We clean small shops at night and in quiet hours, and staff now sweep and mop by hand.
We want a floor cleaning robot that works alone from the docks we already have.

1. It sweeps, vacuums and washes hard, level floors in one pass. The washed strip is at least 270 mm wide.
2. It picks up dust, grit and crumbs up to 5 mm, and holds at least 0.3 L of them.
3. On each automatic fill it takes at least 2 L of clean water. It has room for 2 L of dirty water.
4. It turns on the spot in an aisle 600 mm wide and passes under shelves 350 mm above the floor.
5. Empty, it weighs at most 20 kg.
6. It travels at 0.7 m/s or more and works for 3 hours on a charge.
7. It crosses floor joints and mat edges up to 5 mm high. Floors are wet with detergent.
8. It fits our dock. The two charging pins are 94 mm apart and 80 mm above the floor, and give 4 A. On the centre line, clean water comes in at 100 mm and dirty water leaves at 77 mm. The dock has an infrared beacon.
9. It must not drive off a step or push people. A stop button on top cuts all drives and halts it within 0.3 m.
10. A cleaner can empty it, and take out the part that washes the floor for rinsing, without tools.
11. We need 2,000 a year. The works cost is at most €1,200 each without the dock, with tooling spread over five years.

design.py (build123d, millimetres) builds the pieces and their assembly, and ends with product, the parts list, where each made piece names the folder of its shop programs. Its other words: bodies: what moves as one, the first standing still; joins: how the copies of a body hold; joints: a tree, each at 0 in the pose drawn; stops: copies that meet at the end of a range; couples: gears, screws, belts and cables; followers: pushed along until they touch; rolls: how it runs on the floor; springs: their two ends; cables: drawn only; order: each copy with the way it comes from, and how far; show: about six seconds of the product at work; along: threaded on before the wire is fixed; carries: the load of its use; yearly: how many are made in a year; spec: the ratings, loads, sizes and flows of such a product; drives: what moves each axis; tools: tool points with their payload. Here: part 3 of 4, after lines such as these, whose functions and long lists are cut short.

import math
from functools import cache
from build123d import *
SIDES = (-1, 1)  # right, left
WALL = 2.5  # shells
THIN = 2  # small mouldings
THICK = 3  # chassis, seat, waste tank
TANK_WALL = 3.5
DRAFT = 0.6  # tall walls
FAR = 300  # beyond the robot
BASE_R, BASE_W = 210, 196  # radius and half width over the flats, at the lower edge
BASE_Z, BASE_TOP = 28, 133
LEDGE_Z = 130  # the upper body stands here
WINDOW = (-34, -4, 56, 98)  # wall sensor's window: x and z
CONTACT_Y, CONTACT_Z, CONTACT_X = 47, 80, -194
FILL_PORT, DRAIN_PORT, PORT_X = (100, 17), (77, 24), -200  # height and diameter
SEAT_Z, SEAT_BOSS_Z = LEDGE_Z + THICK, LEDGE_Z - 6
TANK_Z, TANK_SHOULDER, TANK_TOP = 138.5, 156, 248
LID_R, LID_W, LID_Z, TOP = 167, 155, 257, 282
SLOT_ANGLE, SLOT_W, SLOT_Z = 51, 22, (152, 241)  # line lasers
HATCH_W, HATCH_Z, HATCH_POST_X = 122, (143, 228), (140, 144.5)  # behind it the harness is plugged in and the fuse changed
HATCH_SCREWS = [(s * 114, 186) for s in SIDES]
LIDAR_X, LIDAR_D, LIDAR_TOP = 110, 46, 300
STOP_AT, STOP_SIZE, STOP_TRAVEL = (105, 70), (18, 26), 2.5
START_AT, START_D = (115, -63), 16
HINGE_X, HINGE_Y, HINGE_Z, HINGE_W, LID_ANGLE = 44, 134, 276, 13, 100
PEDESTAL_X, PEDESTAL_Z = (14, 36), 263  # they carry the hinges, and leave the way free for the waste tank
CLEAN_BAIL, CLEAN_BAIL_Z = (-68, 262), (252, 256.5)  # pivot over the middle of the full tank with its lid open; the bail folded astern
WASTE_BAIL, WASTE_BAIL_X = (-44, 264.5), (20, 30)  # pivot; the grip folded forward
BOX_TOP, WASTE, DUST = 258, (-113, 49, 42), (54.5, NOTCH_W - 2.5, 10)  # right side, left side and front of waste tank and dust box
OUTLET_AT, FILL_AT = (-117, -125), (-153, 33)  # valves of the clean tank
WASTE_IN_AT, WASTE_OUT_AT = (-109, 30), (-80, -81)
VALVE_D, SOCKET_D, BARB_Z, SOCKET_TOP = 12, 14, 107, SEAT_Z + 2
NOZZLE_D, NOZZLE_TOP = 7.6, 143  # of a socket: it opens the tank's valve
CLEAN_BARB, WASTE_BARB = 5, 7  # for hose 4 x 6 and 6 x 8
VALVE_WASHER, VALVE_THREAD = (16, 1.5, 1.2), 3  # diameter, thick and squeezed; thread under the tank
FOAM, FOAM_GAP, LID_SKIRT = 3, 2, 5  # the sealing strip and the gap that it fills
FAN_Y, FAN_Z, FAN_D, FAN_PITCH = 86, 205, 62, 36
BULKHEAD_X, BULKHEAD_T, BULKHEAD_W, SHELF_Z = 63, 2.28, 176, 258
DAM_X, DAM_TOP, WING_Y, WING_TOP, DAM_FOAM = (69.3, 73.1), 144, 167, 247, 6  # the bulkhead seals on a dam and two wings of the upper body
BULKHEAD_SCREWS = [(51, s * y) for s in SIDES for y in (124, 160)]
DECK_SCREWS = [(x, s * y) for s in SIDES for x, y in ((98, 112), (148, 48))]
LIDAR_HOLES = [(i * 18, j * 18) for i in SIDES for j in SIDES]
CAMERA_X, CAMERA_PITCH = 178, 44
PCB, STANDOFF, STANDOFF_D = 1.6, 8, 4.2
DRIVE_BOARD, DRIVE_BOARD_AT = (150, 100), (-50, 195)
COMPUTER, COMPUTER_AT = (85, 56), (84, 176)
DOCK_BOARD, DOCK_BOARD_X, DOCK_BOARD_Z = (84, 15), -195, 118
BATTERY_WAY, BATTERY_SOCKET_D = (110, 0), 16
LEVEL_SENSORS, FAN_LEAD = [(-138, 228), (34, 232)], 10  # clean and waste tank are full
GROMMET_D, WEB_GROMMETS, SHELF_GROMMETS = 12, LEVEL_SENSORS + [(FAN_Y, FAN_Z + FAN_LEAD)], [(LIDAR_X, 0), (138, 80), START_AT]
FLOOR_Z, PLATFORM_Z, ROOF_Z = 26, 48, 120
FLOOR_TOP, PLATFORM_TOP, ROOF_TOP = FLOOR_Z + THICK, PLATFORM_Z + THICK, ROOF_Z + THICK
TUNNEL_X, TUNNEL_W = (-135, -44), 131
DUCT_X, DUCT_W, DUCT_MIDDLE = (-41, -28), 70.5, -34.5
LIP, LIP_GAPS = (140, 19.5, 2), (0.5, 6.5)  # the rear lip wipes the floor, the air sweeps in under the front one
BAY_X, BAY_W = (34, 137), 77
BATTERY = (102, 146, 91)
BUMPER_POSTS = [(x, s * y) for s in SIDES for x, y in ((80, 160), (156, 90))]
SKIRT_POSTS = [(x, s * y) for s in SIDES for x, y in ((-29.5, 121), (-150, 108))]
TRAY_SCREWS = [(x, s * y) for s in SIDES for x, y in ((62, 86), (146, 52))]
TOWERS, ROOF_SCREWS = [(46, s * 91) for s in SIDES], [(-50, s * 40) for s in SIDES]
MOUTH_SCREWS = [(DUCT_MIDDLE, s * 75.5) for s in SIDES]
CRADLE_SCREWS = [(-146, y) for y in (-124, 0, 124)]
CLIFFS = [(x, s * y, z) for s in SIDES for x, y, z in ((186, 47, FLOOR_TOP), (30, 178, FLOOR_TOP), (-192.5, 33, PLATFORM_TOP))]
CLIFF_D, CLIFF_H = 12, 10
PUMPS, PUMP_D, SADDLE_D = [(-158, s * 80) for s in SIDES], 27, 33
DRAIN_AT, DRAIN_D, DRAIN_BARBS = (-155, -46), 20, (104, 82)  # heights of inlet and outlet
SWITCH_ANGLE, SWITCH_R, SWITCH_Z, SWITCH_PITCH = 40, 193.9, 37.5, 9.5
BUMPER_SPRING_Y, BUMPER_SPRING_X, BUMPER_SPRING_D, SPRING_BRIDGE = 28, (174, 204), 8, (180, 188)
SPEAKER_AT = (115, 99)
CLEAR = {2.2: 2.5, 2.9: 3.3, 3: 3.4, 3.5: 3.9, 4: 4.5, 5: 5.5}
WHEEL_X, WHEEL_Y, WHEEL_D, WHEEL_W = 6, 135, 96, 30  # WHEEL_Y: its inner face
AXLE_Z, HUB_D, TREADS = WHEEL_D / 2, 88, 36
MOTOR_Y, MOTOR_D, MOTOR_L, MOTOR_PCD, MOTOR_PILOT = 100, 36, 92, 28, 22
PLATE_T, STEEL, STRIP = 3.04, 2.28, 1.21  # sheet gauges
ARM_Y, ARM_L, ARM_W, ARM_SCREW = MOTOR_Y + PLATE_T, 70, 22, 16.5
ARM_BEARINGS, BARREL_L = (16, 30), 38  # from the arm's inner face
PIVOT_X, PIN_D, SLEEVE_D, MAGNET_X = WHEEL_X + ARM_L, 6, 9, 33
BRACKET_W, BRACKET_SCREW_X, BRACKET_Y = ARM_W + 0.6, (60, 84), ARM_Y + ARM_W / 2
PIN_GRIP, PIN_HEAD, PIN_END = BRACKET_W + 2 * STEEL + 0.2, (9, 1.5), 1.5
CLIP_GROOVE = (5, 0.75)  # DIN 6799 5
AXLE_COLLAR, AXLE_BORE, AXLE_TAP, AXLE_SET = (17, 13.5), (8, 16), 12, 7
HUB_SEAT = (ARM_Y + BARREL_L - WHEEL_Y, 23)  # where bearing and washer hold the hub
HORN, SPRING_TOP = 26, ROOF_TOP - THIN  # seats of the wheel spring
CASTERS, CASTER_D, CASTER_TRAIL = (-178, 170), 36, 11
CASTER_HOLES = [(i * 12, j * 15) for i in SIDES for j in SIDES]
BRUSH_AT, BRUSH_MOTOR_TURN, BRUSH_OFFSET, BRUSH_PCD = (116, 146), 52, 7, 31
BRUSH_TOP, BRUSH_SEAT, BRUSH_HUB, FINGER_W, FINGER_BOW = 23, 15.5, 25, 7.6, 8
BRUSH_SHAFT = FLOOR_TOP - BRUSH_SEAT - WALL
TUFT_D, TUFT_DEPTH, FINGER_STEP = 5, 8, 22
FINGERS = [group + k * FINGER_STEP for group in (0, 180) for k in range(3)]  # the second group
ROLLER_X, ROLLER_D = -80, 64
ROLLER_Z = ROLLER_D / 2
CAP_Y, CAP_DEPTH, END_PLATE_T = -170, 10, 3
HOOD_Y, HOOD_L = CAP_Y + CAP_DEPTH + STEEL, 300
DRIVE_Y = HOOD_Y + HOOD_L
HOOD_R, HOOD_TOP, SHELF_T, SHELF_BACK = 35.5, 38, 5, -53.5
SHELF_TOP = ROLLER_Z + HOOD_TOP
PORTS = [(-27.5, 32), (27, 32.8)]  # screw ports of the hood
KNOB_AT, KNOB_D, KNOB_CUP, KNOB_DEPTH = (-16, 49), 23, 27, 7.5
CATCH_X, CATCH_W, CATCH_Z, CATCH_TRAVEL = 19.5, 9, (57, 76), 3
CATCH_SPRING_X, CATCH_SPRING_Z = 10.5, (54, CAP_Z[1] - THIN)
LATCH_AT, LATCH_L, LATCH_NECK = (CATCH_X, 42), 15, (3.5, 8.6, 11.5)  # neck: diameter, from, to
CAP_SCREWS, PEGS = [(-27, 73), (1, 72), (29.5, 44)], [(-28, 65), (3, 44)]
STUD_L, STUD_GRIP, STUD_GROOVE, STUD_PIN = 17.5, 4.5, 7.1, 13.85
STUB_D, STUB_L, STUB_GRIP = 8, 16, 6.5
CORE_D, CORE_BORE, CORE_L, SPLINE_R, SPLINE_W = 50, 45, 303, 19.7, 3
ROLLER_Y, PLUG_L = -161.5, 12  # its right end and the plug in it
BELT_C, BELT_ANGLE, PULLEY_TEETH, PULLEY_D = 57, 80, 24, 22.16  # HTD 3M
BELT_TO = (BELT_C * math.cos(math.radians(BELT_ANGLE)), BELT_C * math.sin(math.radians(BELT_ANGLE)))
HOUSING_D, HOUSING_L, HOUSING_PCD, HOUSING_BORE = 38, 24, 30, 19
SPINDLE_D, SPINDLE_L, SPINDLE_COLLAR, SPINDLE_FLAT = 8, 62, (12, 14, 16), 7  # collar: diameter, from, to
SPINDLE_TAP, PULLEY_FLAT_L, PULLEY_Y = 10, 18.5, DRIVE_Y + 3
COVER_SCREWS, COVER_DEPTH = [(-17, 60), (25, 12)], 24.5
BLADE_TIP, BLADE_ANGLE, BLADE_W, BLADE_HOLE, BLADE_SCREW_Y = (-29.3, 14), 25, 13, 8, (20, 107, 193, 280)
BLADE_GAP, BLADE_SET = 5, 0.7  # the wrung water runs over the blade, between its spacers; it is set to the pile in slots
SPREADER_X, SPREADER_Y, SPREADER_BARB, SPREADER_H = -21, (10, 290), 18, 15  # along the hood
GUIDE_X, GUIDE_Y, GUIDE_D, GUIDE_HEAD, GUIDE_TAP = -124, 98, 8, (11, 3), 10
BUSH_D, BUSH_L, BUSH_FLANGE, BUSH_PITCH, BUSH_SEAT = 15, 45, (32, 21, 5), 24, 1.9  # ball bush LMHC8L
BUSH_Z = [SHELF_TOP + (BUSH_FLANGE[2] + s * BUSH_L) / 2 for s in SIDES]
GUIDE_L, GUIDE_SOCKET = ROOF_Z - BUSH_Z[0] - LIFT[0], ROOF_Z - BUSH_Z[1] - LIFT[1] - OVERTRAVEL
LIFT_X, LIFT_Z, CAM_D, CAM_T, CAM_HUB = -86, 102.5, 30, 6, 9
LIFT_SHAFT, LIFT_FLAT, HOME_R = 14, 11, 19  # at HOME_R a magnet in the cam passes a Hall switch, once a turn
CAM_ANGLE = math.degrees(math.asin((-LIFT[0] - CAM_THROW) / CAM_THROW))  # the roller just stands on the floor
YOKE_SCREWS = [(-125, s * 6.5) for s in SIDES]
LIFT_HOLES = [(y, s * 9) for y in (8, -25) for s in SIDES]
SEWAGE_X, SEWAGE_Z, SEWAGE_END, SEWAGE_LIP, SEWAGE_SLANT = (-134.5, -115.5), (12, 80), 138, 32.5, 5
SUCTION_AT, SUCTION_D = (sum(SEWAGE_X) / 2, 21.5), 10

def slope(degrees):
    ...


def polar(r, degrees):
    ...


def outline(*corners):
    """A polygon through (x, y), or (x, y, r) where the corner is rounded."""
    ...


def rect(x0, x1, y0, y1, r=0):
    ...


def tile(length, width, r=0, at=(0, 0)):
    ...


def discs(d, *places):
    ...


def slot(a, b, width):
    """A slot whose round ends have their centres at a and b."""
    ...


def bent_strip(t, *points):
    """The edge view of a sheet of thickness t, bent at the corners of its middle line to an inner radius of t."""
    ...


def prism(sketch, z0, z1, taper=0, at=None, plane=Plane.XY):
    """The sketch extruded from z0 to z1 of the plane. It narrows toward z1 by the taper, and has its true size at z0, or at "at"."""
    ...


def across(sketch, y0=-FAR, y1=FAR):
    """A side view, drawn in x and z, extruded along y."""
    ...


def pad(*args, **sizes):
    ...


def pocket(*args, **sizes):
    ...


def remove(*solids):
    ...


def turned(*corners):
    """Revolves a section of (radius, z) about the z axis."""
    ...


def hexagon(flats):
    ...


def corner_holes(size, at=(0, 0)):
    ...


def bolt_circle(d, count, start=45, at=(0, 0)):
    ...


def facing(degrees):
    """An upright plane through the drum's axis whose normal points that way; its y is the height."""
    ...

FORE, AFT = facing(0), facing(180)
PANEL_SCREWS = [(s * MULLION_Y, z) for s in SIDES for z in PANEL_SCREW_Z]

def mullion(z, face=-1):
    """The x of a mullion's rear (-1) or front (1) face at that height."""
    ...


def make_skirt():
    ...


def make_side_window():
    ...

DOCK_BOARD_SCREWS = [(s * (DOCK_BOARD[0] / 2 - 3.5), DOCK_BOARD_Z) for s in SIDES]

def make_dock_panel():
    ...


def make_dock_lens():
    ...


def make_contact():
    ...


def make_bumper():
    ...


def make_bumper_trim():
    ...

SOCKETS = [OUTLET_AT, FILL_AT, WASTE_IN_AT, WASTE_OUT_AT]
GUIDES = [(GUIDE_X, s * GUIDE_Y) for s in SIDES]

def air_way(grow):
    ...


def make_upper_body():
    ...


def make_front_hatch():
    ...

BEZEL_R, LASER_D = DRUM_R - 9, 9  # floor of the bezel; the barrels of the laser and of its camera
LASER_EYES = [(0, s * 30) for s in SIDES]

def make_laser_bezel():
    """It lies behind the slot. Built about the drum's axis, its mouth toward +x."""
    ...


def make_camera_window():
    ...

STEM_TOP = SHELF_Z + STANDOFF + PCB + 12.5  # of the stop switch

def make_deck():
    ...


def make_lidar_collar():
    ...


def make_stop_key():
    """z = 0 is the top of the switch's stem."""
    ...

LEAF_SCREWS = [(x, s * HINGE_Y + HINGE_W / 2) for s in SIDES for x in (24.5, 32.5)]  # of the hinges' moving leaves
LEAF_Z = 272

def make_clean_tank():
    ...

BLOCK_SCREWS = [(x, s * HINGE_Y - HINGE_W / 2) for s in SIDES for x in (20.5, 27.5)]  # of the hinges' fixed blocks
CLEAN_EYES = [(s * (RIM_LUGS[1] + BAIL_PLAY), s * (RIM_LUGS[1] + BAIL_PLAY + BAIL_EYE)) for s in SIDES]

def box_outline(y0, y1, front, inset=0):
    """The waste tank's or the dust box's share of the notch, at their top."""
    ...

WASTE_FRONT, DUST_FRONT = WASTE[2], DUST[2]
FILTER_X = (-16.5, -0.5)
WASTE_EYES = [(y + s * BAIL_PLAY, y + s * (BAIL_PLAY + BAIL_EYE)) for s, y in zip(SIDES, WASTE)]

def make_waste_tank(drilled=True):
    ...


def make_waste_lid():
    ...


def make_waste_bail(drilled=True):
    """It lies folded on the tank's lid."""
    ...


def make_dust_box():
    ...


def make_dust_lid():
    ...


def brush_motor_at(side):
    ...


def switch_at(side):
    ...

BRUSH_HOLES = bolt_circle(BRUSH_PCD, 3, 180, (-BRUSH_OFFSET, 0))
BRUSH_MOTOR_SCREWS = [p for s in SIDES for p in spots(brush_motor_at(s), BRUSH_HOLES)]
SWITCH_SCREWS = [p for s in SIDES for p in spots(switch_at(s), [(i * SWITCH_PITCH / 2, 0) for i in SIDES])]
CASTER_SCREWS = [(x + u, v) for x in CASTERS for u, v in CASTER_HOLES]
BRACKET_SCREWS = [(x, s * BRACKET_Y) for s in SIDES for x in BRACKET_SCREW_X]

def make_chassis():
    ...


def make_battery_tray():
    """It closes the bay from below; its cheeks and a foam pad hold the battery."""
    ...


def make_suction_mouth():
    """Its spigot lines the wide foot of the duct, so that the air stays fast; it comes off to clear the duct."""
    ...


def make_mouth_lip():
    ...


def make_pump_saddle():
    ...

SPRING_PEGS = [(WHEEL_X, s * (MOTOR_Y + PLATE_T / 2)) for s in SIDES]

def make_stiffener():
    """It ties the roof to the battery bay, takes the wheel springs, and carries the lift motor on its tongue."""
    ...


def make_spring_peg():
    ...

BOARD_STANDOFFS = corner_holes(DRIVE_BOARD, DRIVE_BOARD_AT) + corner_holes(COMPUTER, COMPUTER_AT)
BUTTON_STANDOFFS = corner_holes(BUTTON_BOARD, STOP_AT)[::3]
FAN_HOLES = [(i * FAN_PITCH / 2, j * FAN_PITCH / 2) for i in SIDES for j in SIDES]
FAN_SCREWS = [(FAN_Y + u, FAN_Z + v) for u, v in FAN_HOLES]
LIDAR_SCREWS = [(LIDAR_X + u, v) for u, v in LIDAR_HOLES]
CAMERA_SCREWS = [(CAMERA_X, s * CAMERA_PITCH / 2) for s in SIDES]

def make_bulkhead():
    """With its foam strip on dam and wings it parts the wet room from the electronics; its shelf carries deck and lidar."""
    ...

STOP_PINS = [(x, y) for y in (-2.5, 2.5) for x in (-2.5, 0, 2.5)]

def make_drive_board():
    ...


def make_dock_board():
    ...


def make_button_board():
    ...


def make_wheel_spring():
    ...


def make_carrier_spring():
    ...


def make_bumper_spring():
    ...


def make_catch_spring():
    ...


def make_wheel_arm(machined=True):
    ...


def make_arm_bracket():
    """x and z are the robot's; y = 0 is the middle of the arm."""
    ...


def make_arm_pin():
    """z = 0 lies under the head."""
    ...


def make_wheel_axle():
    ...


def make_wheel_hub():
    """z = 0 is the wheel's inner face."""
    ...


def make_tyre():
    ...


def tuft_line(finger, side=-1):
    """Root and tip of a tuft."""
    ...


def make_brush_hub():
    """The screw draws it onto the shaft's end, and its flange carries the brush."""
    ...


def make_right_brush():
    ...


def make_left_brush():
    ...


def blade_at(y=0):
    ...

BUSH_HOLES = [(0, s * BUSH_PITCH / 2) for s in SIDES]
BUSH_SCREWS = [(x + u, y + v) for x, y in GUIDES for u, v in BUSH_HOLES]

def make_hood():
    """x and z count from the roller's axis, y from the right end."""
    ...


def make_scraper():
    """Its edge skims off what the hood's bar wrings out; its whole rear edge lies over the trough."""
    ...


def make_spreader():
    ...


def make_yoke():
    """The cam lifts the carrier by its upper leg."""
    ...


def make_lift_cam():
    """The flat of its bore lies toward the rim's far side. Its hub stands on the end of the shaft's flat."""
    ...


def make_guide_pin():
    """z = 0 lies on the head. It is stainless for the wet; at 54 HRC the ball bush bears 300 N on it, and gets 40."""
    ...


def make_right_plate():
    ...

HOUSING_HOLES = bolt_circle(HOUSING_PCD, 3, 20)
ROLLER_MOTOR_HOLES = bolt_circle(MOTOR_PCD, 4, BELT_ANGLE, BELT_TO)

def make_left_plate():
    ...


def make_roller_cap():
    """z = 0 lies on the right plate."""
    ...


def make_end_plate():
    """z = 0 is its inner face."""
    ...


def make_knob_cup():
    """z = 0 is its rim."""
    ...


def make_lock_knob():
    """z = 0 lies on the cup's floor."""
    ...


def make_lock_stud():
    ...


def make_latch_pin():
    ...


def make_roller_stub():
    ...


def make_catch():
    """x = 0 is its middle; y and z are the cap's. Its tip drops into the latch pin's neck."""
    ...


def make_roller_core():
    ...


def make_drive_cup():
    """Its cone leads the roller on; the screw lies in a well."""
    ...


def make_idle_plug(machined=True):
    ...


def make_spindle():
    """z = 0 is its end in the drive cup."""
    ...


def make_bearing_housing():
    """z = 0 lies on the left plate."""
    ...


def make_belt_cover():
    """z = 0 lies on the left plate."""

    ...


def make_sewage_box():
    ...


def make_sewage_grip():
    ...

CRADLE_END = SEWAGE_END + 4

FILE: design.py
def make_cradle():
    """The sewage box slides in it; its end tab holds the suction elbow."""
    t, (back, front), low = STRIP, SEWAGE_X, SEWAGE_Z[0]
    x0, x1, z0, z1 = back - 0.8 - t / 2, front + 0.6 + t / 2, low - t / 2, PLATFORM_Z - t / 2
    with BuildPart() as cradle:
        add(across(bent_strip(t, (CRADLE_SCREWS[0][0] - 6, z1), (x0, z1), (x0, z0), (x1, z0), (x1, low + 7)), -TUNNEL_W - 3, TUNNEL_W))
        pad(bent_strip(t, (TUNNEL_W, z0), (CRADLE_END + t / 2, z0), (CRADLE_END + t / 2, low + 18)), back + 2, front - 2, plane=FORE)
        pocket(discs(CLEAR[3.5], *CRADLE_SCREWS), z1 - t, z1 + t)
        remove(across(discs(SUCTION_D + 0.2, SUCTION_AT), SEWAGE_END, FAR))
    return cradle.part


# Standard parts

HEADS = {"TAPPING": {2.2: (4.2, 1.83), 2.9: (5.5, 2.41), 3.5: (6.6, 2.9)}, "ISO7380": {3: (5.7, 1.65), 4: (7.6, 2.2), 5: (9.5, 2.75)}}


@cache
def tapping_screw(d, length):
    head, high = HEADS["TAPPING"][d]
    with BuildPart() as screw:
        turned((0, -length), (0.1 * d, -length), (d / 2, 0.8 * d - length), (d / 2, 0), (head / 2, 0), (head / 2, 0.55 * high), (head / 3, high), (0, high))
        pocket(tile(0.55 * head, 0.12 * head) + tile(0.12 * head, 0.55 * head), high, high / 3)
    return screw.part


@cache
def button_screw(d, length):
    head, high = HEADS["ISO7380"][d]
    with BuildPart() as screw:
        turned((0, -length), (0.39 * d, -length), (d / 2, 0.12 * d - length), (d / 2, 0), (head / 2, 0), (head / 2, 0.15 * high), (0.45 * head, 0.45 * high), (0.25 * head, high), (0, high))
        pocket(hexagon(d / 2 + 0.5), high, high / 3)
    return screw.part


@cache
def sleeve(outer, bore, length):
    with BuildPart() as ring:
        pad(discs(outer) - discs(bore) if bore else discs(outer), 0, length)
    return ring.part


@cache
def nut(d, flats, high):
    with BuildPart() as part:
        pad(hexagon(flats) - discs(d), 0, high)
    return part.part


@cache
def set_screw():
    with BuildPart() as screw:
        turned((0, 0), (2, 0), (2, -4.3), (1.3, -5), (0, -5))
        pocket(hexagon(2), 0, -2)
    return screw.part


@cache
def e_clip():
    with BuildPart() as clip:
        pad(discs(11) - discs(CLIP_GROOVE[0]) - outline((0, -2.1), (2.5, -2.1), (6, -3.2), (6, 3.2), (2.5, 2.1), (0, 2.1)), 0, 0.7)
    return clip.part


@cache
def lathe_shape(*corners):
    with BuildPart() as part:
        turned(*corners)
    return part.part


def clinch_nut():
    return lathe_shape((2, -0.9), (2.7, -0.9), (2.7, 0), (3.95, 0), (3.95, 2), (2, 2))


def grommet():
    r, flange, t = GROMMET_D / 2, 8, BULKHEAD_T
    return lathe_shape((4, -2, 0.4), (flange, -2, 0.8), (flange, 0, 0.8), (r, 0), (r, t), (flange, t, 0.8), (flange, t + 2, 0.8), (4, t + 2, 0.4))


def ring_terminal():
    with BuildPart() as terminal:
        pad(discs(5.7) + rect(0, 5.5, -1.4, 1.4) - discs(3.2), 0, 0.75)
        pad(discs(4.3, (0, 1.65)), 5, 15, plane=FORE)
    return terminal.part


@cache
def guide_bush():
    """z = 0 is the seat of its flange."""
    long, wide, t = BUSH_FLANGE
    with BuildPart() as bush:
        pad(discs(BUSH_D), BUSH_Z[0] - SHELF_TOP, BUSH_Z[1] - SHELF_TOP)
        pad(discs(long) & tile(wide, 2 * long), 0, t)
        pocket(discs(GUIDE_D + 0.05) + discs(3.5, *BUSH_HOLES), -BUSH_L, BUSH_L)  # it runs on its balls, without play
        pocket(discs(6, *BUSH_HOLES), t, BUSH_SEAT)
    return bush.part


def lid_seal(sizes):
    skirt, low = THICK + FOAM_GAP, -LID_SKIRT
    return prism(box_outline(*sizes, skirt - FOAM), low + FOAM, low, 2, at=0) - prism(box_outline(*sizes, skirt), 0, low, 2)


def bulkhead_seal():
    w, low, x = BULKHEAD_W - 1, DAM_TOP - DAM_FOAM, BULKHEAD_X + BULKHEAD_T
    return prism(rect(-w, w, low, WING_TOP - 2) - rect(DAM_FOAM - w, w - DAM_FOAM, DAM_TOP, FAR), x, x + DAM_FOAM, plane=FORE)


def duct_seal():
    return prism(air_way(FOAM) - air_way(0), LEDGE_Z - FOAM, LEDGE_Z)




@cache
def planetary_motor():
    """z = 0 is the gearbox's face. The driver lies under the end cap."""
    r = MOTOR_D / 2
    with BuildPart() as motor:
        turned((0, -8.5), (4.05, -8.5), (4.05, 2.5), (MOTOR_PILOT / 2, 2.5), (MOTOR_PILOT / 2, 0), (r, 0), (r, -36), (r - 0.5, -36), (r - 0.5, -38), (r, -38), (r, 1.5 - MOTOR_L), (r - 1.5, -MOTOR_L), (0, -MOTOR_L))
        pocket(discs(3, *MOTOR_HOLES), 0, -7)
    return motor.part


@cache
def motor_shaft(d, flat, start, length, flat_length, tap=0):
    with BuildPart() as shaft:
        turned((0, start), (d / 2, start), (d / 2, length - 0.4), (d / 2 - 0.4, length), (0, length))
        pocket(rect(flat - d / 2, d, -d, d), length - flat_length, length)
        if tap:
            pocket(discs(3), length, length - tap)
    return shaft.part


@cache
def brush_motor():
    with BuildPart() as motor:
        pad(discs(37, (-BRUSH_OFFSET, 0)), 0, -22)
        pad(discs(34, (-BRUSH_OFFSET, 0)), -22, -53)
        pad(discs(12), 0, 3)
        pad(tile(2.8, 0.5, at=(-BRUSH_OFFSET, 12)) + tile(2.8, 0.5, at=(-BRUSH_OFFSET, -12)), -53, -59)
        pocket(discs(6.1), 3, -8.5)
        pocket(discs(3, *BRUSH_HOLES), 0, -4)
    return motor.part


def lift_motor():
    with BuildPart() as motor:
        pad(rect(-31.5, 14.5, -16, 16, 3), 0, -25)
        pad(discs(10), 0, 0.8)
        pad(discs(24.4, (0, -12.5)), -31.5, -62.5, plane=FORE)
        pad(discs(22, (0, -12.5)), -62.5, -68, plane=FORE)  # encoder
        pocket(discs(6.1), 0.8, -20.5)
        pocket(discs(3, *LIFT_HOLES), 0, -5)
    return motor.part


@cache
def pulley():
    r = PULLEY_D / 2
    with BuildPart() as wheel:
        turned((4, 0), (8, 0), (8, 7.5), (13, 7.5), (13, 8.7), (r, 8.7), (r, 19), (13, 19), (13, 20.2), (4, 20.2))
        pocket(discs(1.9, *bolt_circle(PULLEY_D - 0.66, PULLEY_TEETH)), 8.7, 19)
        for angle in (0, 90):
            pocket(discs(4, (0, 3.75)), 0, 9, plane=facing(angle))
    return wheel.part


def belt():
    teeth = [(BELT_C / 2 + 3 * k, s * (PULLEY_D / 2 - 0.3)) for k in range(-7, 8) for s in SIDES]
    with BuildPart() as loop:
        pad(Rot(0, 0, BELT_ANGLE) * (slot((0, 0), (BELT_C, 0), PULLEY_D + 2.4) - slot((0, 0), (BELT_C, 0), PULLEY_D) + discs(1.7, *teeth)), 0, 9)
    return loop.part


@cache
def caster_plate():
    with BuildPart() as plate:
        pad(tile(33, 39, 4) - discs(CLEAR[3.5], *CASTER_HOLES), PLATFORM_Z - 2, PLATFORM_Z)
        turned((0, PLATFORM_Z - 2), (3, PLATFORM_Z - 2), (3, 40.9), (5, 40.9), (5, 39.5), (0, 39.5))
    return plate.part


@cache
def caster_fork():
    axle = (-CASTER_TRAIL, CASTER_D / 2)
    with BuildPart() as fork:
        turned((3.05, 41), (13, 41), (13, PLATFORM_Z - 2.05), (3.05, PLATFORM_Z - 2.05))
        leg = outline((-9, 42), (-CASTER_TRAIL - 6, axle[1] + 2), (-CASTER_TRAIL + 4.5, axle[1] - 4.4), (9, 36), (9, 42)) + discs(12.6, axle)
        for s in SIDES:
            add(across(leg, s * 7.7, s * 9.2))
        add(across(discs(4, axle), -9.2, 9.2))
        for s in SIDES:
            add(across(discs(7, axle), s * 9.2, s * 10.2))
            remove(across(Pos(*axle) * hexagon(2.5), s * 8.7, s * 10.2))
    return fork.part


def caster_hub():
    return lathe_shape((2.05, -7.5), (5, -7.5), (5, -5.5), (10.5, -5.5), (11, -7), (12, -7), (12, 7), (11, 7), (10.5, 5.5), (5, 5.5), (5, 7.5), (2.05, 7.5))


def caster_tyre():
    return lathe_shape((12, -7), (CASTER_D / 2, -7, 4), (CASTER_D / 2, 7, 4), (12, 7))


def tuft():
    root, tip = tuft_line(0)
    return sleeve(TUFT_D, 0, round((tip - root).length) + TUFT_DEPTH)


def barb(at, degrees, length, d):
    """A level hose barb from the point (x, y, z)."""
    pad(discs(d) - discs(d - 2), 0, length, plane=Plane(at, z_dir=polar(1, degrees)))


@cache
def pump(side, d):
    """The outlet points forward, the inlet to the robot's side. z is the robot's."""
    with BuildPart() as part:
        turned((0, PLATFORM_TOP + THIN), (PUMP_D / 2, PLATFORM_TOP + THIN), (PUMP_D / 2, 91), (17, 91), (17, 113, 2), (0, 113))
        barb((0, -side * 8, BARB_Z), 0, 25, d)
        barb((-8, 0, BARB_Z), side * 90, 23, d)
    return part.part


def drain_valve():
    with BuildPart() as valve:
        pad(discs(DRAIN_D), PLATFORM_TOP, 77)
        pad(tile(18, 18, 3), 77, 109)
        barb((0, 0, DRAIN_BARBS[0]), 0, 19, WASTE_BARB)
        barb((0, 0, DRAIN_BARBS[1]), 90, 18, WASTE_BARB)
    return valve.part


@cache
def tank_socket(d):
    """A nut holds it in the chassis' roof. Its barb points along x; z is the robot's."""
    r, nozzle = VALVE_D / 2, NOZZLE_D / 2
    with BuildPart() as socket:
        turned((0, BARB_Z - 5), (SOCKET_D / 2, BARB_Z - 5), (SOCKET_D / 2, ROOF_Z), (r, ROOF_Z), (r, SOCKET_TOP), (nozzle, SOCKET_TOP), (nozzle, NOZZLE_TOP - 2), (nozzle - 1, NOZZLE_TOP), (0, NOZZLE_TOP))
        barb((0, 0, BARB_Z), 0, 16, d)
        pocket(discs(4.5), NOZZLE_TOP, BARB_Z - 2)
    return socket.part


def tank_valve(wall, *head):
    """z = 0 is the tank's underside. It is shut until the socket's nozzle enters it; the head's corners start on the flange."""
    r, flange, z, bore = VALVE_D / 2, VALVE_WASHER[0] / 2, wall + VALVE_WASHER[2], NOZZLE_D / 2 + 0.05
    head = [(head[0], z + 2), *head[1:]] if head else []
    top = head[-1][1] if head else z + 2
    return lathe_shape((bore, 1 - VALVE_THREAD), (bore + 1, -VALVE_THREAD), (r, -VALVE_THREAD), (r, z), (flange, z), (flange, z + 2), *head, (2.5, top), (2.5, 5), (bore, 5))


def dock_coupling(d):
    return lathe_shape((d / 2 - 1, -1.5), (7, -1.5), (7, 0), (VALVE_D / 2, 0), (VALVE_D / 2, 11), (d / 2, 11), (d / 2, 19), (d / 2 - 1, 19))


def hall_switch():
    return lathe_shape((0, 0), (PIN_D / 2, 0), (PIN_D / 2, STEEL), (4, STEEL), (4, 7), (0, 7))


def suction_elbow():
    """z = 0 lies on the inner face of the cradle's tab, and its spigot points to +z."""
    with BuildPart() as elbow:
        turned((0, -14), (6.5, -14), (6.5, -STRIP), (SUCTION_D / 2, -STRIP), (SUCTION_D / 2, 3), (3.7, 3), (3.7, 11), (3, 13), (0, 13))
        pocket(discs(5), 13, -10)
        barb((0, 0, -7.5), 90, 17, WASTE_BARB)
    return elbow.part


def strainer():
    """The thin lip of its grommet seals on the elbow's spigot, and keeps the sewage box in with some 15 N."""
    r = SUCTION_D / 2
    return lathe_shape((3.55, -1), (r + 1, -1), (r + 1, 0), (r, 0), (r, THIN), (6.5, THIN), (6.5, 26, 3), (0, 26), (0, 25), (5.5, 25, 2), (5.5, 4), (3.9, 4), (3.9, 0.8), (3.55, 0.5))


def battery():
    with BuildPart() as pack:
        pad(tile(*BATTERY[:2], 4, (sum(BAY_X) / 2, 0)), FLOOR_TOP, FLOOR_TOP + BATTERY[2])
        pocket(discs(24, BATTERY_WAY), ROOF_Z, ROOF_Z - 2.5)
        pocket(discs(12.4, BATTERY_WAY), ROOF_Z, ROOF_Z - 14)
    return pack.part


def battery_socket():
    """z = 0 lies under the bay's roof. The battery plugs itself in as it goes up."""
    r = BATTERY_SOCKET_D / 2
    return lathe_shape((0, -13), (5, -13), (6, -11), (6, -2), (11, -2), (11, 0), (r, 0), (r, 7), (0, 7))


def dust_filter():
    with BuildPart() as block:
        add(prism(box_outline(*DUST, THICK + 0.1), BOX_TOP - LID_SKIRT, TANK_Z + THICK, DRAFT, at=BOX_TOP) & prism(rect(*FILTER_X, 0, FAR), 0, FAR))
        remove(*[prism(tile(26, 1.5, at=(FILTER_X[0], y)), TANK_Z + 8, BOX_TOP - 12) for y in range(65, 108, 3)])  # pleats
    return block.part


FAN_L = BULKHEAD_X - DUST_FRONT - 2.5


def fan():
    """z = 0 lies on the bulkhead; the air enters at its other end and leaves by the slots."""
    with BuildPart() as part:
        turned((0, 0), (FAN_D / 2, 0), (FAN_D / 2, FAN_L, 3), (15, FAN_L), (15, FAN_L - 12), (0, FAN_L - 12))
        pocket(discs(3, *FAN_HOLES), 0, 7)
        pocket(discs(17, (0, -FAN_LEAD)), 0, 2.2)
        remove(*[prism(Rot(0, 0, a) * rect(FAN_D / 2 - 3, FAN_D, -5, 5), 9, 22) for a in range(0, 360, 45)])
    return part.part


LIDAR_SPLIT = TOP - 1


def lidar_base():
    with BuildPart() as base:
        pad(tile(LIDAR_D, LIDAR_D, 6), SHELF_Z + BULKHEAD_T, LIDAR_SPLIT)
        pocket(discs(3, *LIDAR_HOLES), SHELF_Z, SHELF_Z + 9.5)
        pocket(discs(18), SHELF_Z, SHELF_Z + 5)  # its socket
        pocket(discs(12.1), LIDAR_SPLIT, LIDAR_SPLIT - 10)
    return base.part


def lidar_head():
    with BuildPart() as head:
        turned((0, LIDAR_SPLIT - 10), (6, LIDAR_SPLIT - 10), (6, LIDAR_SPLIT + 0.5), (LIDAR_D / 2, LIDAR_SPLIT + 0.5), (LIDAR_D / 2, LIDAR_TOP, 2.5), (0, LIDAR_TOP))
        pocket(discs(6, (-6, LIDAR_TOP - 6.5), (6, LIDAR_TOP - 6.5)), LIDAR_D / 2 - 3, LIDAR_D, plane=FORE)
    return head.part


def camera():
    with BuildPart() as part:
        pad(tile(18, 62, 2), SHELF_Z - 19, SHELF_Z)
        pocket(discs(3, *[(0, y) for x, y in CAMERA_SCREWS]), SHELF_Z, SHELF_Z - 6)
        pocket(discs(8, *[(y, SHELF_Z - 11) for y in (-20, 0, 20)]), 8, 9, plane=FORE)
    return part.part


def computer():
    with BuildPart() as part:
        pad(tile(*COMPUTER, 3) - discs(3.2, *corner_holes(COMPUTER)), 0, PCB)
        pad(tile(36, 36) + [tile(14, 12, at=(COMPUTER[0] / 2 - 8, y)) for y in (-8, 8)] + tile(8, 20, at=(5 - COMPUTER[0] / 2, 0)), PCB, PCB + 7)
        for y in range(-16, 17, 4):  # heat sink
            pad(tile(36, 1.2, at=(0, y)), PCB + 7, PCB + 18)
    return part.part


def block(length, width, high, r=2):
    with BuildPart() as part:
        pad(tile(length, width, r), 0, high)
    return part.part


def level_sensor(length):
    with BuildPart() as part:
        pad(tile(22, 28, 2), 0, length)
        pocket(discs(17), 0, 2.2)
    return part.part


@cache
def line_laser():
    """The laser's fan of light and the camera that sees its line lie 60 apart."""
    with BuildPart() as module:
        pad(discs(LASER_D, *LASER_EYES), 0, THIN)
        pad(slot(*LASER_EYES, 13), THIN, 20)
    return module.part


LEVER_AT, LEVER_SLOPE = (-8.6, 7.6, 3.2), 15  # Omron SS-5GL13: it trips at 10.7 from its holes, and the bumper presses it to 9.5


@cache
def bumper_switch():
    with BuildPart() as case:
        pad(rect(-9.9, 9.9, -2.9, 7.3, 0.4) - discs(2.35, *[(s * SWITCH_PITCH / 2, 0) for s in SIDES]), 0, 6.4)
        pocket(discs(1.3, LEVER_AT[:2]), 1.3, 5.1)
        for x in (-8, 0.8, 8):
            pad(rect(x - 0.25, x + 0.25, -9.3, -2.9), 1.6, 4.8)
    return case.part


@cache
def switch_lever():
    with BuildPart() as lever:
        pad(Location(LEVER_AT[:2], LEVER_SLOPE) * (discs(1.2) + rect(0, 12.8, -0.15, 0.15) + (discs(3.6, (14.3, 0)) & rect(0, 20, -0.15, 2)) - discs(3, (14.3, 0))), 1.4, 5)
    return lever.part


def stop_switch():
    with BuildPart() as body:
        pad(tile(8.5, 8.5), 0, 8.2)
        pocket(tile(3.5, 3.5), 7.5, 8.2)
        pocket(tile(4.5, 4.5), 7.5, 6.5 - STOP_TRAVEL)
        pad(discs(0.6, *STOP_PINS), 0, -3.5)
    return body.part


def stop_stem():
    with BuildPart() as stem:
        pad(tile(4.3, 4.3), 6.5, 7.5)
        pad(tile(3.3, 3.3), 7.5, 12.5)
    return stem.part


@cache
def hinge_block():
    """The origin lies on the hinge's axis, which runs along y."""
    z = PEDESTAL_Z - HINGE_Z
    with BuildPart() as part:
        add(across(discs(6) + outline((-27.5, z), (-10, z), (1.5, -2.2), (-2.2, 1.5), (-12.5, z + 5), (-27.5, z + 5)), -HINGE_W, -0.1))
        remove(across(discs(3.1), -10, 0))
        pocket(discs(3, *[(x - HINGE_X, y - HINGE_Y) for x, y in BLOCK_SCREWS[2:]]), z, z + 5)
    return part.part


@cache
def hinge_leaf():
    z = LEAF_Z - HINGE_Z
    with BuildPart() as part:
        add(across(discs(6) + outline((-23.5, z), (-23.5, z - WALL), (-5, z - WALL), (1.5, -2), (-2, 1.5), (-6, z)), 0.1, HINGE_W))
        add(across(discs(3), -9.9, 0.1))
        pocket(discs(CLEAR[2.9], *[(x - HINGE_X, y - HINGE_Y) for x, y in LEAF_SCREWS[2:]]), z - WALL, z)
    return part.part


# Places

UP, DOWN, AHEAD, ASTERN, LEFT, RIGHT = [0, 0, 1], [0, 0, -1], [1, 0, 0], [-1, 0, 0], [0, 1, 0], [0, -1, 0]


def heading(point, way):
    return Location(Plane(point, z_dir=way))


def from_above(places, z):
    return [Pos(x, y, z) for x, y in places]


def from_below(places, z):
    return [heading((x, y, z), DOWN) for x, y in places]


def outward(side, y, x=WHEEL_X, z=AXLE_Z):
    """A frame on a drive module whose z points away from the robot's middle."""
    return Location((x, side * y, z), (-90 * side, 0, 0))


def to_right(y, at=(0, 0)):
    """A frame on the carrier whose z points to the right."""
    return Location((ROLLER_X + at[0], y, ROLLER_Z + at[1]), (90, 0, 0))


def to_left(y, at=(0, 0)):
    return to_right(y, at) * Rot(180, 0, 0)


def on_web(at, x=BULKHEAD_X):
    return Location(FORE) * Pos(*at, x)


def tuft_at(side, finger):
    root, tip = tuft_line(finger, side)
    return Pos(BRUSH_AT[0], side * BRUSH_AT[1]) * heading(root, tip - root) * Pos(0, 0, -TUFT_DEPTH)


FLIP, ALONG_X = Rot(180, 0, 0), Rot(0, 90, 0)
HOOD = Pos(ROLLER_X, HOOD_Y, ROLLER_Z)
LIFT_MOTOR = Location(Plane((LIFT_X + PLATE_T, 0, LIFT_Z), x_dir=LEFT, z_dir=ASTERN))
WINDOW_AT = Location((WINDOW[0], THIN + 0.3 + (WINDOW[2] - BASE_Z) * slope(DRAFT) - BASE_W, WINDOW[2]), (90 - DRAFT, 0, 0))
WALL_SENSOR = WINDOW_AT * Pos((WINDOW[1] - WINDOW[0]) / 2 + 1, (WINDOW[3] - WINDOW[2]) / 2) * FLIP
PINS = [outward(s, BRACKET_Y + BRACKET_W / 2 + STEEL, PIVOT_X + x, AXLE_Z + z) * FLIP for s in SIDES for x, z in ((0, 0), STOP_PIN)]
AXLE_Y = ARM_Y + ARM_BEARINGS[0] - AXLE_COLLAR[1]
WHEEL_BEARINGS = [outward(s, ARM_Y + z) for s in SIDES for z in ARM_BEARINGS]
SPINDLE_Y, OUTSIDE_Y = DRIVE_Y - HOUSING_L - SPINDLE_COLLAR[2], DRIVE_Y + PLATE_T
ROLLER_BEARINGS = [to_left(DRIVE_Y - 7), to_left(DRIVE_Y - HOUSING_L), to_left(ROLLER_Y)]
PULLEYS = [to_left(PULLEY_Y), to_left(PULLEY_Y, BELT_TO)]
FACE_Y = CAP_Y - END_PLATE_T
STUD = to_left(FACE_Y + KNOB_DEPTH - STUD_GRIP, KNOB_AT)
BOX_END = SEWAGE_END - (SEWAGE_LIP - SUCTION_AT[1]) * slope(DRAFT)
SUCTION = Location((SUCTION_AT[0], BOX_END, SUCTION_AT[1]), (90, 0, 0))
ELBOW = Location((SUCTION_AT[0], CRADLE_END, SUCTION_AT[1]), (90, 0, 0))
ROLLER_MOTOR_AT = to_left(DRIVE_Y, BELT_TO) * Rot(0, 0, -BELT_ANGLE)
CAM = LIFT_MOTOR * Location((0, 0, LIFT_SHAFT - LIFT_FLAT + CAM_HUB), (0, 0, -CAM_ANGLE))
VALVES = [(WASTE_IN_AT, THICK), (WASTE_OUT_AT, THICK), (OUTLET_AT, TANK_WALL), (FILL_AT, TANK_WALL)]  # and the floors that they pass
CONTACTS = [Location(AFT) * Pos(-s * CONTACT_Y, CONTACT_Z, -CONTACT_X) for s in SIDES]
TERMINALS = [at * Pos(0, 0, -WALL - 2.4) * FLIP * Rot(0, 0, -90) for at in CONTACTS]
COUPLINGS = [Location(FORE) * Pos(0, z, PORT_X) for z, d in (FILL_PORT, DRAIN_PORT)]
SOCKETS_AT = [Location((*at, 0), (0, 0, turn)) for at, turn in zip(SOCKETS, (180, -90, 90, 135))]
LIPS = [Location((x, 0, FLOOR_Z), (0, s * DRAFT, 0)) * Location(plane) * Pos(0, LIP[1] / 2 + gap - FLOOR_Z)
        for s, x, plane, gap in zip(SIDES, (DUCT_X[0] - 0.4, DUCT_X[1] + 0.4), (AFT, FORE), LIP_GAPS)]
BAIL_PINS = [heading((x, outer, z), (0, inner - outer, 0)) for (x, z), eyes in ((WASTE_BAIL, WASTE_EYES), (CLEAN_BAIL, CLEAN_EYES)) for inner, outer in eyes]
HOME_SWITCH = heading((LIFT_X + PLATE_T - STEEL, HOME_R, LIFT_Z), AHEAD)
LASERS = [Location(facing(s * SLOT_ANGLE)) * Pos(0, sum(SLOT_Z) / 2, BEZEL_R) * FLIP for s in SIDES]
BOARD_X, BUTTON_Z = BULKHEAD_X + STANDOFF, SHELF_Z + STANDOFF


if __name__ == "__main__":
    assembly = Compound(children=[
        Pos() * make_chassis(),  # Chassis-1
        Pos() * make_battery_tray(),  # Battery tray-1
        Pos(sum(BAY_X) / 2, 0, FLOOR_Z) * block(90, 130, THICK + 1),  # Battery pad-1
        *[at * tapping_screw(3.5, 13) for at in from_below(TRAY_SCREWS, FLOOR_Z - PLATE_T)],  # Tray screw
        Pos() * battery(),  # Battery-1
        Pos(*BATTERY_WAY, ROOF_Z) * battery_socket(),  # Battery socket-1
        Pos(*BATTERY_WAY, ROOF_TOP) * nut(BATTERY_SOCKET_D, 19, 2.5),  # Battery socket nut-1
        Pos() * make_suction_mouth(),  # Suction mouth-1
        *[at * make_mouth_lip() for at in LIPS],  # Mouth lip
        *[at * tapping_screw(3.5, 9.5) for at in from_below(MOUTH_SCREWS, FLOOR_Z - THIN)],  # Mouth screw
        Pos() * make_stiffener(),  # Stiffener-1
        *[at * tapping_screw(3.5, 13) for at in from_above(TOWERS + ROOF_SCREWS, ROOF_TOP + PLATE_T)],  # Stiffener screw
        *[at * make_spring_peg() for at in from_below(SPRING_PEGS, ROOF_TOP)],  # Spring peg
        *[at * tapping_screw(3.5, 13) for at in from_above(SPRING_PEGS, ROOF_TOP + PLATE_T)],  # Peg screw
        *[Pos(*at) * lathe_shape((0, -THICK), (CLIFF_D / 2, -THICK), (CLIFF_D / 2, 0), (7.5, 0), (7.5, CLIFF_H), (0, CLIFF_H)) for at in CLIFFS],  # Cliff sensor
        Pos(*SPEAKER_AT, FLOOR_TOP) * lathe_shape((11, 0), (13, 0), (13, 2.5), (7, 3), (7, 5.5), (0, 5.5), (0, 1.5)),  # Speaker-1
        *[Pos(x, 0) * caster_plate() for x in CASTERS],  # Caster plate
        *[Pos(x, 0) * caster_fork() for x in CASTERS],  # Caster fork
        *[outward(1, 0, x - CASTER_TRAIL, CASTER_D / 2) * caster_hub() for x in CASTERS],  # Caster hub
        *[outward(1, 0, x - CASTER_TRAIL, CASTER_D / 2) * caster_tyre() for x in CASTERS],  # Caster tyre
        *[at * tapping_screw(3.5, 13) for at in from_below(CASTER_SCREWS, PLATFORM_Z - 2)],  # Caster screw

        *[Pos(0, s * BRACKET_Y) * make_arm_bracket() for s in SIDES],  # Arm bracket
        *[at * clinch_nut() for at in from_above(BRACKET_SCREWS, FLOOR_TOP + STEEL)],  # Clinch nut
        *[at * button_screw(4, 8) for at in from_below(BRACKET_SCREWS, FLOOR_Z)],  # Bracket screw
        *[at * make_arm_pin() for at in PINS],  # Arm pin
        *[at * Pos(0, 0, PIN_GRIP) * e_clip() for at in PINS],  # Pin clip
        *[at * Pos(0, 0, STEEL) * sleeve(SLEEVE_D, PIN_D, BRACKET_W) for at in PINS[1::2]],  # Stop sleeve
        *[outward(s, BRACKET_Y + BRACKET_W / 2, *DROP_SWITCH) * hall_switch() for s in SIDES],  # Drop switch

        *[outward(s, ARM_Y) * make_wheel_arm() for s in SIDES],  # Wheel arm
        *[outward(s, ARM_Y + ARM_W - 3, WHEEL_X + MAGNET_X) * sleeve(6, 0, 3) for s in SIDES],  # Magnet
        *[outward(-1, y) * make_motor_plate() for y in (MOTOR_Y, -ARM_Y)],  # Motor plate
        *[outward(s, MOTOR_Y) * Pos(*at) * FLIP * tapping_screw(2.9, 9.5) for s in SIDES for at in ARM_SCREWS],  # Arm screw
        *[outward(s, MOTOR_Y) * planetary_motor() for s in SIDES],  # Wheel motor
        *[outward(s, MOTOR_Y) * motor_shaft(8, 7, -8.5, 20, 15) for s in SIDES],  # Wheel motor shaft
        *[outward(s, ARM_Y) * Pos(*at) * button_screw(3, 8) for s in SIDES for at in MOTOR_HOLES],  # Wheel motor screw
        *[outward(s, AXLE_Y) * make_wheel_axle() for s in SIDES],  # Wheel axle
        *[outward(s, AXLE_Y + AXLE_SET, WHEEL_X + 8) * ALONG_X * set_screw() for s in SIDES],  # Axle set screw
        *[at * sleeve(17.1, 12, 8) for at in WHEEL_BEARINGS],  # Wheel bearing inner ring
        *[at * sleeve(28, 17.7, 8) for at in WHEEL_BEARINGS],  # Wheel bearing outer ring
        *[outward(s, ARM_Y + ARM_BEARINGS[0] + 8) * sleeve(16, 12.1, 6) for s in SIDES],  # Bearing spacer
        *[outward(s, WHEEL_Y) * make_wheel_hub() for s in SIDES],  # Wheel hub
        *[outward(s, WHEEL_Y) * make_tyre() for s in SIDES],  # Tyre
        *[outward(s, WHEEL_Y + HUB_SEAT[1]) * sleeve(15, 5.3, 1.2) for s in SIDES],  # Wheel washer
        *[outward(s, WHEEL_Y + HUB_SEAT[1] + 1.2) * button_screw(5, 10) for s in SIDES],  # Wheel screw
        *[at * make_wheel_spring() for at in from_above(SPRING_PEGS, AXLE_Z + HORN)],  # Wheel spring

        *[brush_motor_at(s) * brush_motor() for s in SIDES],  # Brush motor
        *[Pos(BRUSH_AT[0], s * BRUSH_AT[1], FLOOR_TOP) * FLIP * motor_shaft(6, 5.5, -8.5, BRUSH_SHAFT, 7.5, 8) for s in SIDES],  # Brush motor shaft
        *[at * button_screw(3, 6) for at in from_below(BRUSH_MOTOR_SCREWS, FLOOR_Z)],  # Brush motor screw
        Pos(BRUSH_AT[0], -BRUSH_AT[1]) * make_right_brush(),  # Right brush-1
        Pos(*BRUSH_AT) * make_left_brush(),  # Left brush-1
        *[Pos(BRUSH_AT[0], s * BRUSH_AT[1]) * make_brush_hub() for s in SIDES],  # Brush hub
        *[tuft_at(s, finger) * tuft() for s in SIDES for finger in FINGERS],  # Tuft
        *[heading((BRUSH_AT[0], s * BRUSH_AT[1], BRUSH_SEAT), DOWN) * button_screw(3, 8) for s in SIDES],  # Brush screw

        HOOD * make_hood(),  # Hood-1
        HOOD * blade_at() * make_scraper(),  # Scraper-1
        *[HOOD * blade_at(y) * Pos(-BLADE_HOLE, 0) * sleeve(6, 3.2, BLADE_GAP) for y in BLADE_SCREW_Y],  # Scraper spacer
        *[HOOD * blade_at(y) * Pos(-BLADE_HOLE, 0, -STRIP) * FLIP * tapping_screw(2.9, 13) for y in BLADE_SCREW_Y],  # Scraper screw
        HOOD * Pos(SPREADER_X, 0, HOOD_TOP) * make_spreader(),  # Spreader-1
        *[at * guide_bush() for at in from_above(GUIDES, SHELF_TOP)],  # Guide bush
        *[at * button_screw(3, 6) for at in from_above(BUSH_SCREWS, SHELF_TOP + BUSH_SEAT)],  # Bush screw
        *[at * make_guide_pin() for at in from_above(GUIDES, ROOF_Z - GUIDE_L)],  # Guide pin
        *[at * button_screw(4, 10) for at in from_above(GUIDES, ROOF_TOP)],  # Guide screw
        *[at * make_carrier_spring() for at in from_above(GUIDES, SHELF_TOP + BUSH_FLANGE[2])],  # Carrier spring
        Pos() * make_yoke(),  # Yoke-1
        *[at * button_screw(4, 8) for at in from_above(YOKE_SCREWS, SHELF_TOP + STEEL)],  # Yoke screw
        LIFT_MOTOR * lift_motor(),  # Lift motor-1
        LIFT_MOTOR * Rot(0, 0, -CAM_ANGLE) * motor_shaft(6, 5.5, -20.5, LIFT_SHAFT, LIFT_FLAT),  # Lift motor shaft-1
        *[LIFT_MOTOR * Pos(*at, PLATE_T) * sleeve(7, 3.2, 0.5) for at in LIFT_HOLES],  # Lift motor washer
        *[LIFT_MOTOR * Pos(*at, PLATE_T + 0.5) * button_screw(3, 8) for at in LIFT_HOLES],  # Lift motor screw
        CAM * FLIP * make_lift_cam(),  # Lift cam-1
        CAM * FLIP * Pos(HOME_R, 0, CAM_T - 3) * sleeve(6, 0, 3),  # Home magnet-1
        HOME_SWITCH * hall_switch(),  # Home switch-1
        CAM * lathe_shape((3, 1), (4.6, 0), (6, 0), (6, 0.25), (4.7, 0.25), (3, 1.3)),  # Cam retainer-1
        to_right(HOOD_Y) * make_right_plate(),  # Right plate-1
        to_right(OUTSIDE_Y) * make_left_plate(),  # Left plate-1
        *[at * tapping_screw(3.5, 13) for at in [to_right(HOOD_Y - STEEL, p) for p in PORTS] + [to_left(OUTSIDE_Y, p) for p in PORTS]],  # Hood screw
        ROLLER_MOTOR_AT * planetary_motor(),  # Roller motor-1
        to_left(DRIVE_Y, BELT_TO) * motor_shaft(8, 7, -8.5, 20, 15),  # Roller motor shaft-1
        *[to_left(OUTSIDE_Y, at) * button_screw(3, 8) for at in ROLLER_MOTOR_HOLES + HOUSING_HOLES],  # Drive screw
        to_right(DRIVE_Y) * make_bearing_housing(),  # Bearing housing-1
        *[at * sleeve(12.5, 8, 7) for at in ROLLER_BEARINGS],  # Roller bearing inner ring
        *[at * sleeve(22, 13.1, 7) for at in ROLLER_BEARINGS],  # Roller bearing outer ring
        to_left(SPINDLE_Y) * make_spindle(),  # Spindle-1
        to_left(DRIVE_Y) * sleeve(12, 8.1, PULLEY_Y - DRIVE_Y),  # Pulley spacer-1
        *[at * pulley() for at in PULLEYS],  # Pulley
        *[at * Pos(8, 0, 3.75) * ALONG_X * set_screw() for at in PULLEYS],  # Pulley set screw
        *[at * Rot(0, 0, 90) * Pos(9, 0, 3.75) * ALONG_X * set_screw() for at in PULLEYS],  # Pulley lock screw
        to_right(PULLEY_Y + 18.35) * belt(),  # Belt-1
        to_right(OUTSIDE_Y) * make_belt_cover(),  # Belt cover-1
        *[to_left(OUTSIDE_Y + THIN, at) * button_screw(3, 5) for at in COVER_SCREWS],  # Cover screw
        to_right(SPINDLE_Y + SPINDLE_COLLAR[1]) * make_drive_cup(),  # Drive cup-1
        to_right(SPINDLE_Y - WALL) * button_screw(4, 10),  # Cup screw-1
        to_left(ROLLER_Y) * make_roller_core(),  # Roller core-1
        to_left(ROLLER_Y) * sleeve(ROLLER_D, CORE_D, CORE_L),  # Roller cloth-1
        to_left(ROLLER_Y) * make_idle_plug(),  # Idle plug-1
        to_right(CAP_Y + CAP_DEPTH) * make_roller_cap(),  # Roller cap-1
        *[to_left(HOOD_Y, at) * tapping_screw(2.9, 9.5) for at in CAP_SCREWS],  # Cap screw
        to_right(CAP_Y + CAP_DEPTH, (CATCH_X, 0)) * make_catch(),  # Catch-1
        Pos(ROLLER_X + CATCH_SPRING_X, CAP_Y + CAP_DEPTH - 4, ROLLER_Z + CATCH_SPRING_Z[0]) * make_catch_spring(),  # Catch spring-1
        to_right(CAP_Y) * make_end_plate(),  # End plate-1
        to_left(ROLLER_Y - 0.5 - STUB_GRIP) * make_roller_stub(),  # Roller stub-1
        to_left(CAP_Y - 1.5, LATCH_AT) * make_latch_pin(),  # Latch pin-1
        to_right(FACE_Y, KNOB_AT) * make_knob_cup(),  # Knob cup-1
        to_right(FACE_Y + KNOB_DEPTH, KNOB_AT) * make_lock_knob(),  # Lock knob-1
        STUD * make_lock_stud(),  # Lock stud-1
        STUD * Pos(0, 0, STUD_GRIP + THIN) * sleeve(12, 6.4, 0.5),  # Wave washer-1
        STUD * Pos(0, 0, STUD_GROOVE + 0.05) * e_clip(),  # Stud clip-1
        STUD * Pos(-6, 0, STUD_PIN) * ALONG_X * sleeve(2.5, 0, 12),  # Cross pin-1

        Pos() * make_cradle(),  # Cradle-1
        *[at * tapping_screw(3.5, 9.5) for at in from_below(CRADLE_SCREWS, PLATFORM_Z - STRIP)],  # Cradle screw
        ELBOW * suction_elbow(),  # Suction elbow-1
        ELBOW * nut(SUCTION_D, 12, 2),  # Elbow nut-1
        Pos() * make_sewage_box(),  # Sewage box-1
        Pos() * make_sewage_grip(),  # Sewage grip-1
        SUCTION * strainer(),  # Strainer-1
        *[at * make_pump_saddle() for at in from_above(PUMPS, PLATFORM_TOP)],  # Pump saddle
        Pos(*PUMPS[0]) * pump(-1, CLEAN_BARB),  # Clean pump-1
        Pos(*PUMPS[1]) * pump(1, WASTE_BARB),  # Waste pump-1
        Pos(*DRAIN_AT) * drain_valve(),  # Drain valve-1
        *[at * tank_socket(CLEAN_BARB) for at in SOCKETS_AT[:2]],  # Clean socket
        *[at * tank_socket(WASTE_BARB) for at in SOCKETS_AT[2:]],  # Tank socket
        *[at * nut(VALVE_D, 14, 2) for at in from_above(SOCKETS, ROOF_TOP)],  # Socket nut

        Pos() * make_skirt(),  # Skirt-1
        WINDOW_AT * make_side_window(),  # Side window-1
        WALL_SENSOR * block(20, 30, 10),  # Wall sensor-1
        Pos() * make_dock_panel(),  # Dock panel-1
        *[on_web(at, mullion(at[1], 1) + 0.03) * tapping_screw(2.9, 9.5) for at in PANEL_SCREWS],  # Panel screw
        Pos() * make_dock_lens(),  # Dock lens-1
        *[at * make_contact() for at in CONTACTS],  # Charging contact
        *[at * Pos(0, 0, STRIP) * FLIP * sleeve(3, 0, 10) for at in CONTACTS],  # Contact stud
        *[at * Pos(0, 0, -WALL) * FLIP * nut(3, 5.5, 2.4) for at in CONTACTS],  # Contact nut
        *[at * ring_terminal() for at in TERMINALS],  # Ring terminal
        *[at * Pos(0, 0, 0.75) * nut(3, 5.5, 2.4) for at in TERMINALS],  # Terminal nut
        COUPLINGS[0] * dock_coupling(CLEAN_BARB),  # Fill coupling-1
        COUPLINGS[1] * dock_coupling(WASTE_BARB),  # Dock coupling-1
        *[at * Pos(0, 0, WALL) * nut(VALVE_D, 18, 6) for at in COUPLINGS],  # Coupling nut
        on_web((0, DOCK_BOARD_Z), DOCK_BOARD_X) * make_dock_board(),  # Dock board-1
        *[on_web(at, DOCK_BOARD_X + PCB) * tapping_screw(2.2, 6.5) for at in DOCK_BOARD_SCREWS],  # Dock board screw
        Pos() * make_bumper(),  # Bumper-1
        Pos() * make_bumper_trim(),  # Bumper trim-1
        *[Pos(BUMPER_SPRING_X[0], s * BUMPER_SPRING_Y, PLATFORM_TOP + BUMPER_SPRING_D / 2 + 0.1) * ALONG_X * make_bumper_spring() for s in SIDES],  # Bumper spring
        *[switch_at(s) * bumper_switch() for s in SIDES],  # Bumper switch
        *[switch_at(s) * switch_lever() for s in SIDES],  # Switch lever
        *[at * tapping_screw(2.2, 13) for at in from_above(SWITCH_SCREWS, SWITCH_Z + 6.4)],  # Switch screw

        Pos() * make_upper_body(),  # Upper body-1
        *[at * tapping_screw(3.5, 13) for at in from_above(BUMPER_POSTS + SKIRT_POSTS, SEAT_Z)],  # Body screw
        Pos() * duct_seal(),  # Duct seal-1
        *[Rot(0, 0, s * SLOT_ANGLE) * make_laser_bezel() for s in SIDES],  # Laser bezel
        *[at * line_laser() for at in LASERS],  # Line laser
        Pos() * make_camera_window(),  # Camera window-1
        *[on_web(at, HATCH_POST_X[1]) * lathe_shape((1.5, -4), (2, -4), (2, 0), (1.5, 0)) for at in HATCH_SCREWS],  # Hatch insert
        Pos() * make_front_hatch(),  # Front hatch-1
        *[on_web(at, HATCH_POST_X[1] + THIN) * button_screw(3, 6) for at in HATCH_SCREWS],  # Hatch screw

        Pos() * make_bulkhead(),  # Bulkhead-1
        Pos() * bulkhead_seal(),  # Bulkhead seal-1
        *[at * tapping_screw(3.5, 9.5) for at in from_above(BULKHEAD_SCREWS, SEAT_Z + BULKHEAD_T)],  # Bulkhead screw
        *[at * sleeve(STANDOFF_D, 3, STANDOFF) for at in [on_web(p) for p in BOARD_STANDOFFS] + from_above(BUTTON_STANDOFFS, SHELF_Z)],  # Standoff
        *[at * button_screw(3, 6) for at in [on_web(p, BOARD_X + PCB) for p in BOARD_STANDOFFS] + from_above(BUTTON_STANDOFFS, BUTTON_Z + PCB)],  # Board screw
        *[at * grommet() for at in [on_web(p) for p in WEB_GROMMETS] + from_above(SHELF_GROMMETS, SHELF_Z)],  # Grommet
        on_web(DRIVE_BOARD_AT, BOARD_X) * make_drive_board(),  # Drive board-1
        on_web(COMPUTER_AT, BOARD_X) * computer(),  # Computer-1
        on_web((FAN_Y, FAN_Z)) * FLIP * fan(),  # Fan-1
        on_web((FAN_Y, FAN_Z), BULKHEAD_X - FAN_L) * FLIP * sleeve(44, 38, 4),  # Fan gasket-1
        *[on_web(at, BULKHEAD_X + BULKHEAD_T) * button_screw(3, 8) for at in FAN_SCREWS],  # Fan screw
        on_web(LEVEL_SENSORS[0]) * FLIP * level_sensor(4),  # Level sensor-1
        on_web(LEVEL_SENSORS[1]) * FLIP * level_sensor(BULKHEAD_X - WASTE_FRONT - 0.5),  # Waste sensor-1
        Pos(CAMERA_X, 0) * camera(),  # Depth camera-1
        *[at * button_screw(3, 6) for at in from_above(CAMERA_SCREWS, SHELF_Z + BULKHEAD_T)],  # Camera screw
        Pos(LIDAR_X, 0) * lidar_base(),  # Lidar base-1
        Pos(LIDAR_X, 0) * lidar_head(),  # Lidar head-1
        *[at * button_screw(3, 8) for at in from_below(LIDAR_SCREWS, SHELF_Z)],  # Lidar screw
        Pos(*STOP_AT, BUTTON_Z) * make_button_board(),  # Button board-1
        Pos(*STOP_AT, BUTTON_Z + PCB) * stop_switch(),  # Stop switch-1
        Pos(*STOP_AT, BUTTON_Z + PCB) * stop_stem(),  # Stop switch stem-1
        Pos(*STOP_AT, STEM_TOP) * make_stop_key(),  # Stop key-1
        Pos() * make_deck(),  # Deck-1
        *[at * tapping_screw(3.5, 13) for at in from_below(DECK_SCREWS, SHELF_Z)],  # Deck screw
        Pos(LIDAR_X, 0, TOP) * make_lidar_collar(),  # Lidar collar-1
        Pos(*START_AT, TOP) * lathe_shape((0, -15), (START_D / 2, -15), (START_D / 2, 0), (9, 0), (8.5, 0.8), (7, 0.8), (7, 0.4), (0, 0.4)),  # Start key-1
        Pos(*START_AT, TOP - WALL) * FLIP * nut(START_D, 24, 8),  # Start key nut-1

        Pos() * make_waste_tank(),  # Waste tank-1
        Pos(0, 0, BOX_TOP) * make_waste_lid(),  # Waste lid-1
        Pos(0, 0, BOX_TOP) * lid_seal(WASTE),  # Waste lid seal-1
        Pos() * make_waste_bail(),  # Waste bail-1
        Pos(*WASTE_IN_AT, TANK_Z) * tank_valve(THICK, 5, (5, 108)),  # Standpipe-1
        Pos(*WASTE_OUT_AT, TANK_Z) * tank_valve(THICK),  # Waste valve-1
        Pos() * make_dust_box(),  # Dust box-1
        Pos() * dust_filter(),  # Dust filter-1
        Pos(0, 0, BOX_TOP) * make_dust_lid(),  # Dust lid-1
        Pos(0, 0, BOX_TOP) * lid_seal(DUST),  # Dust lid seal-1
        Pos() * make_clean_tank(),  # Clean tank-1
        Pos(*OUTLET_AT, TANK_Z) * tank_valve(TANK_WALL, 7.8, (7.5, 20), (4, 38)),  # Outlet valve-1
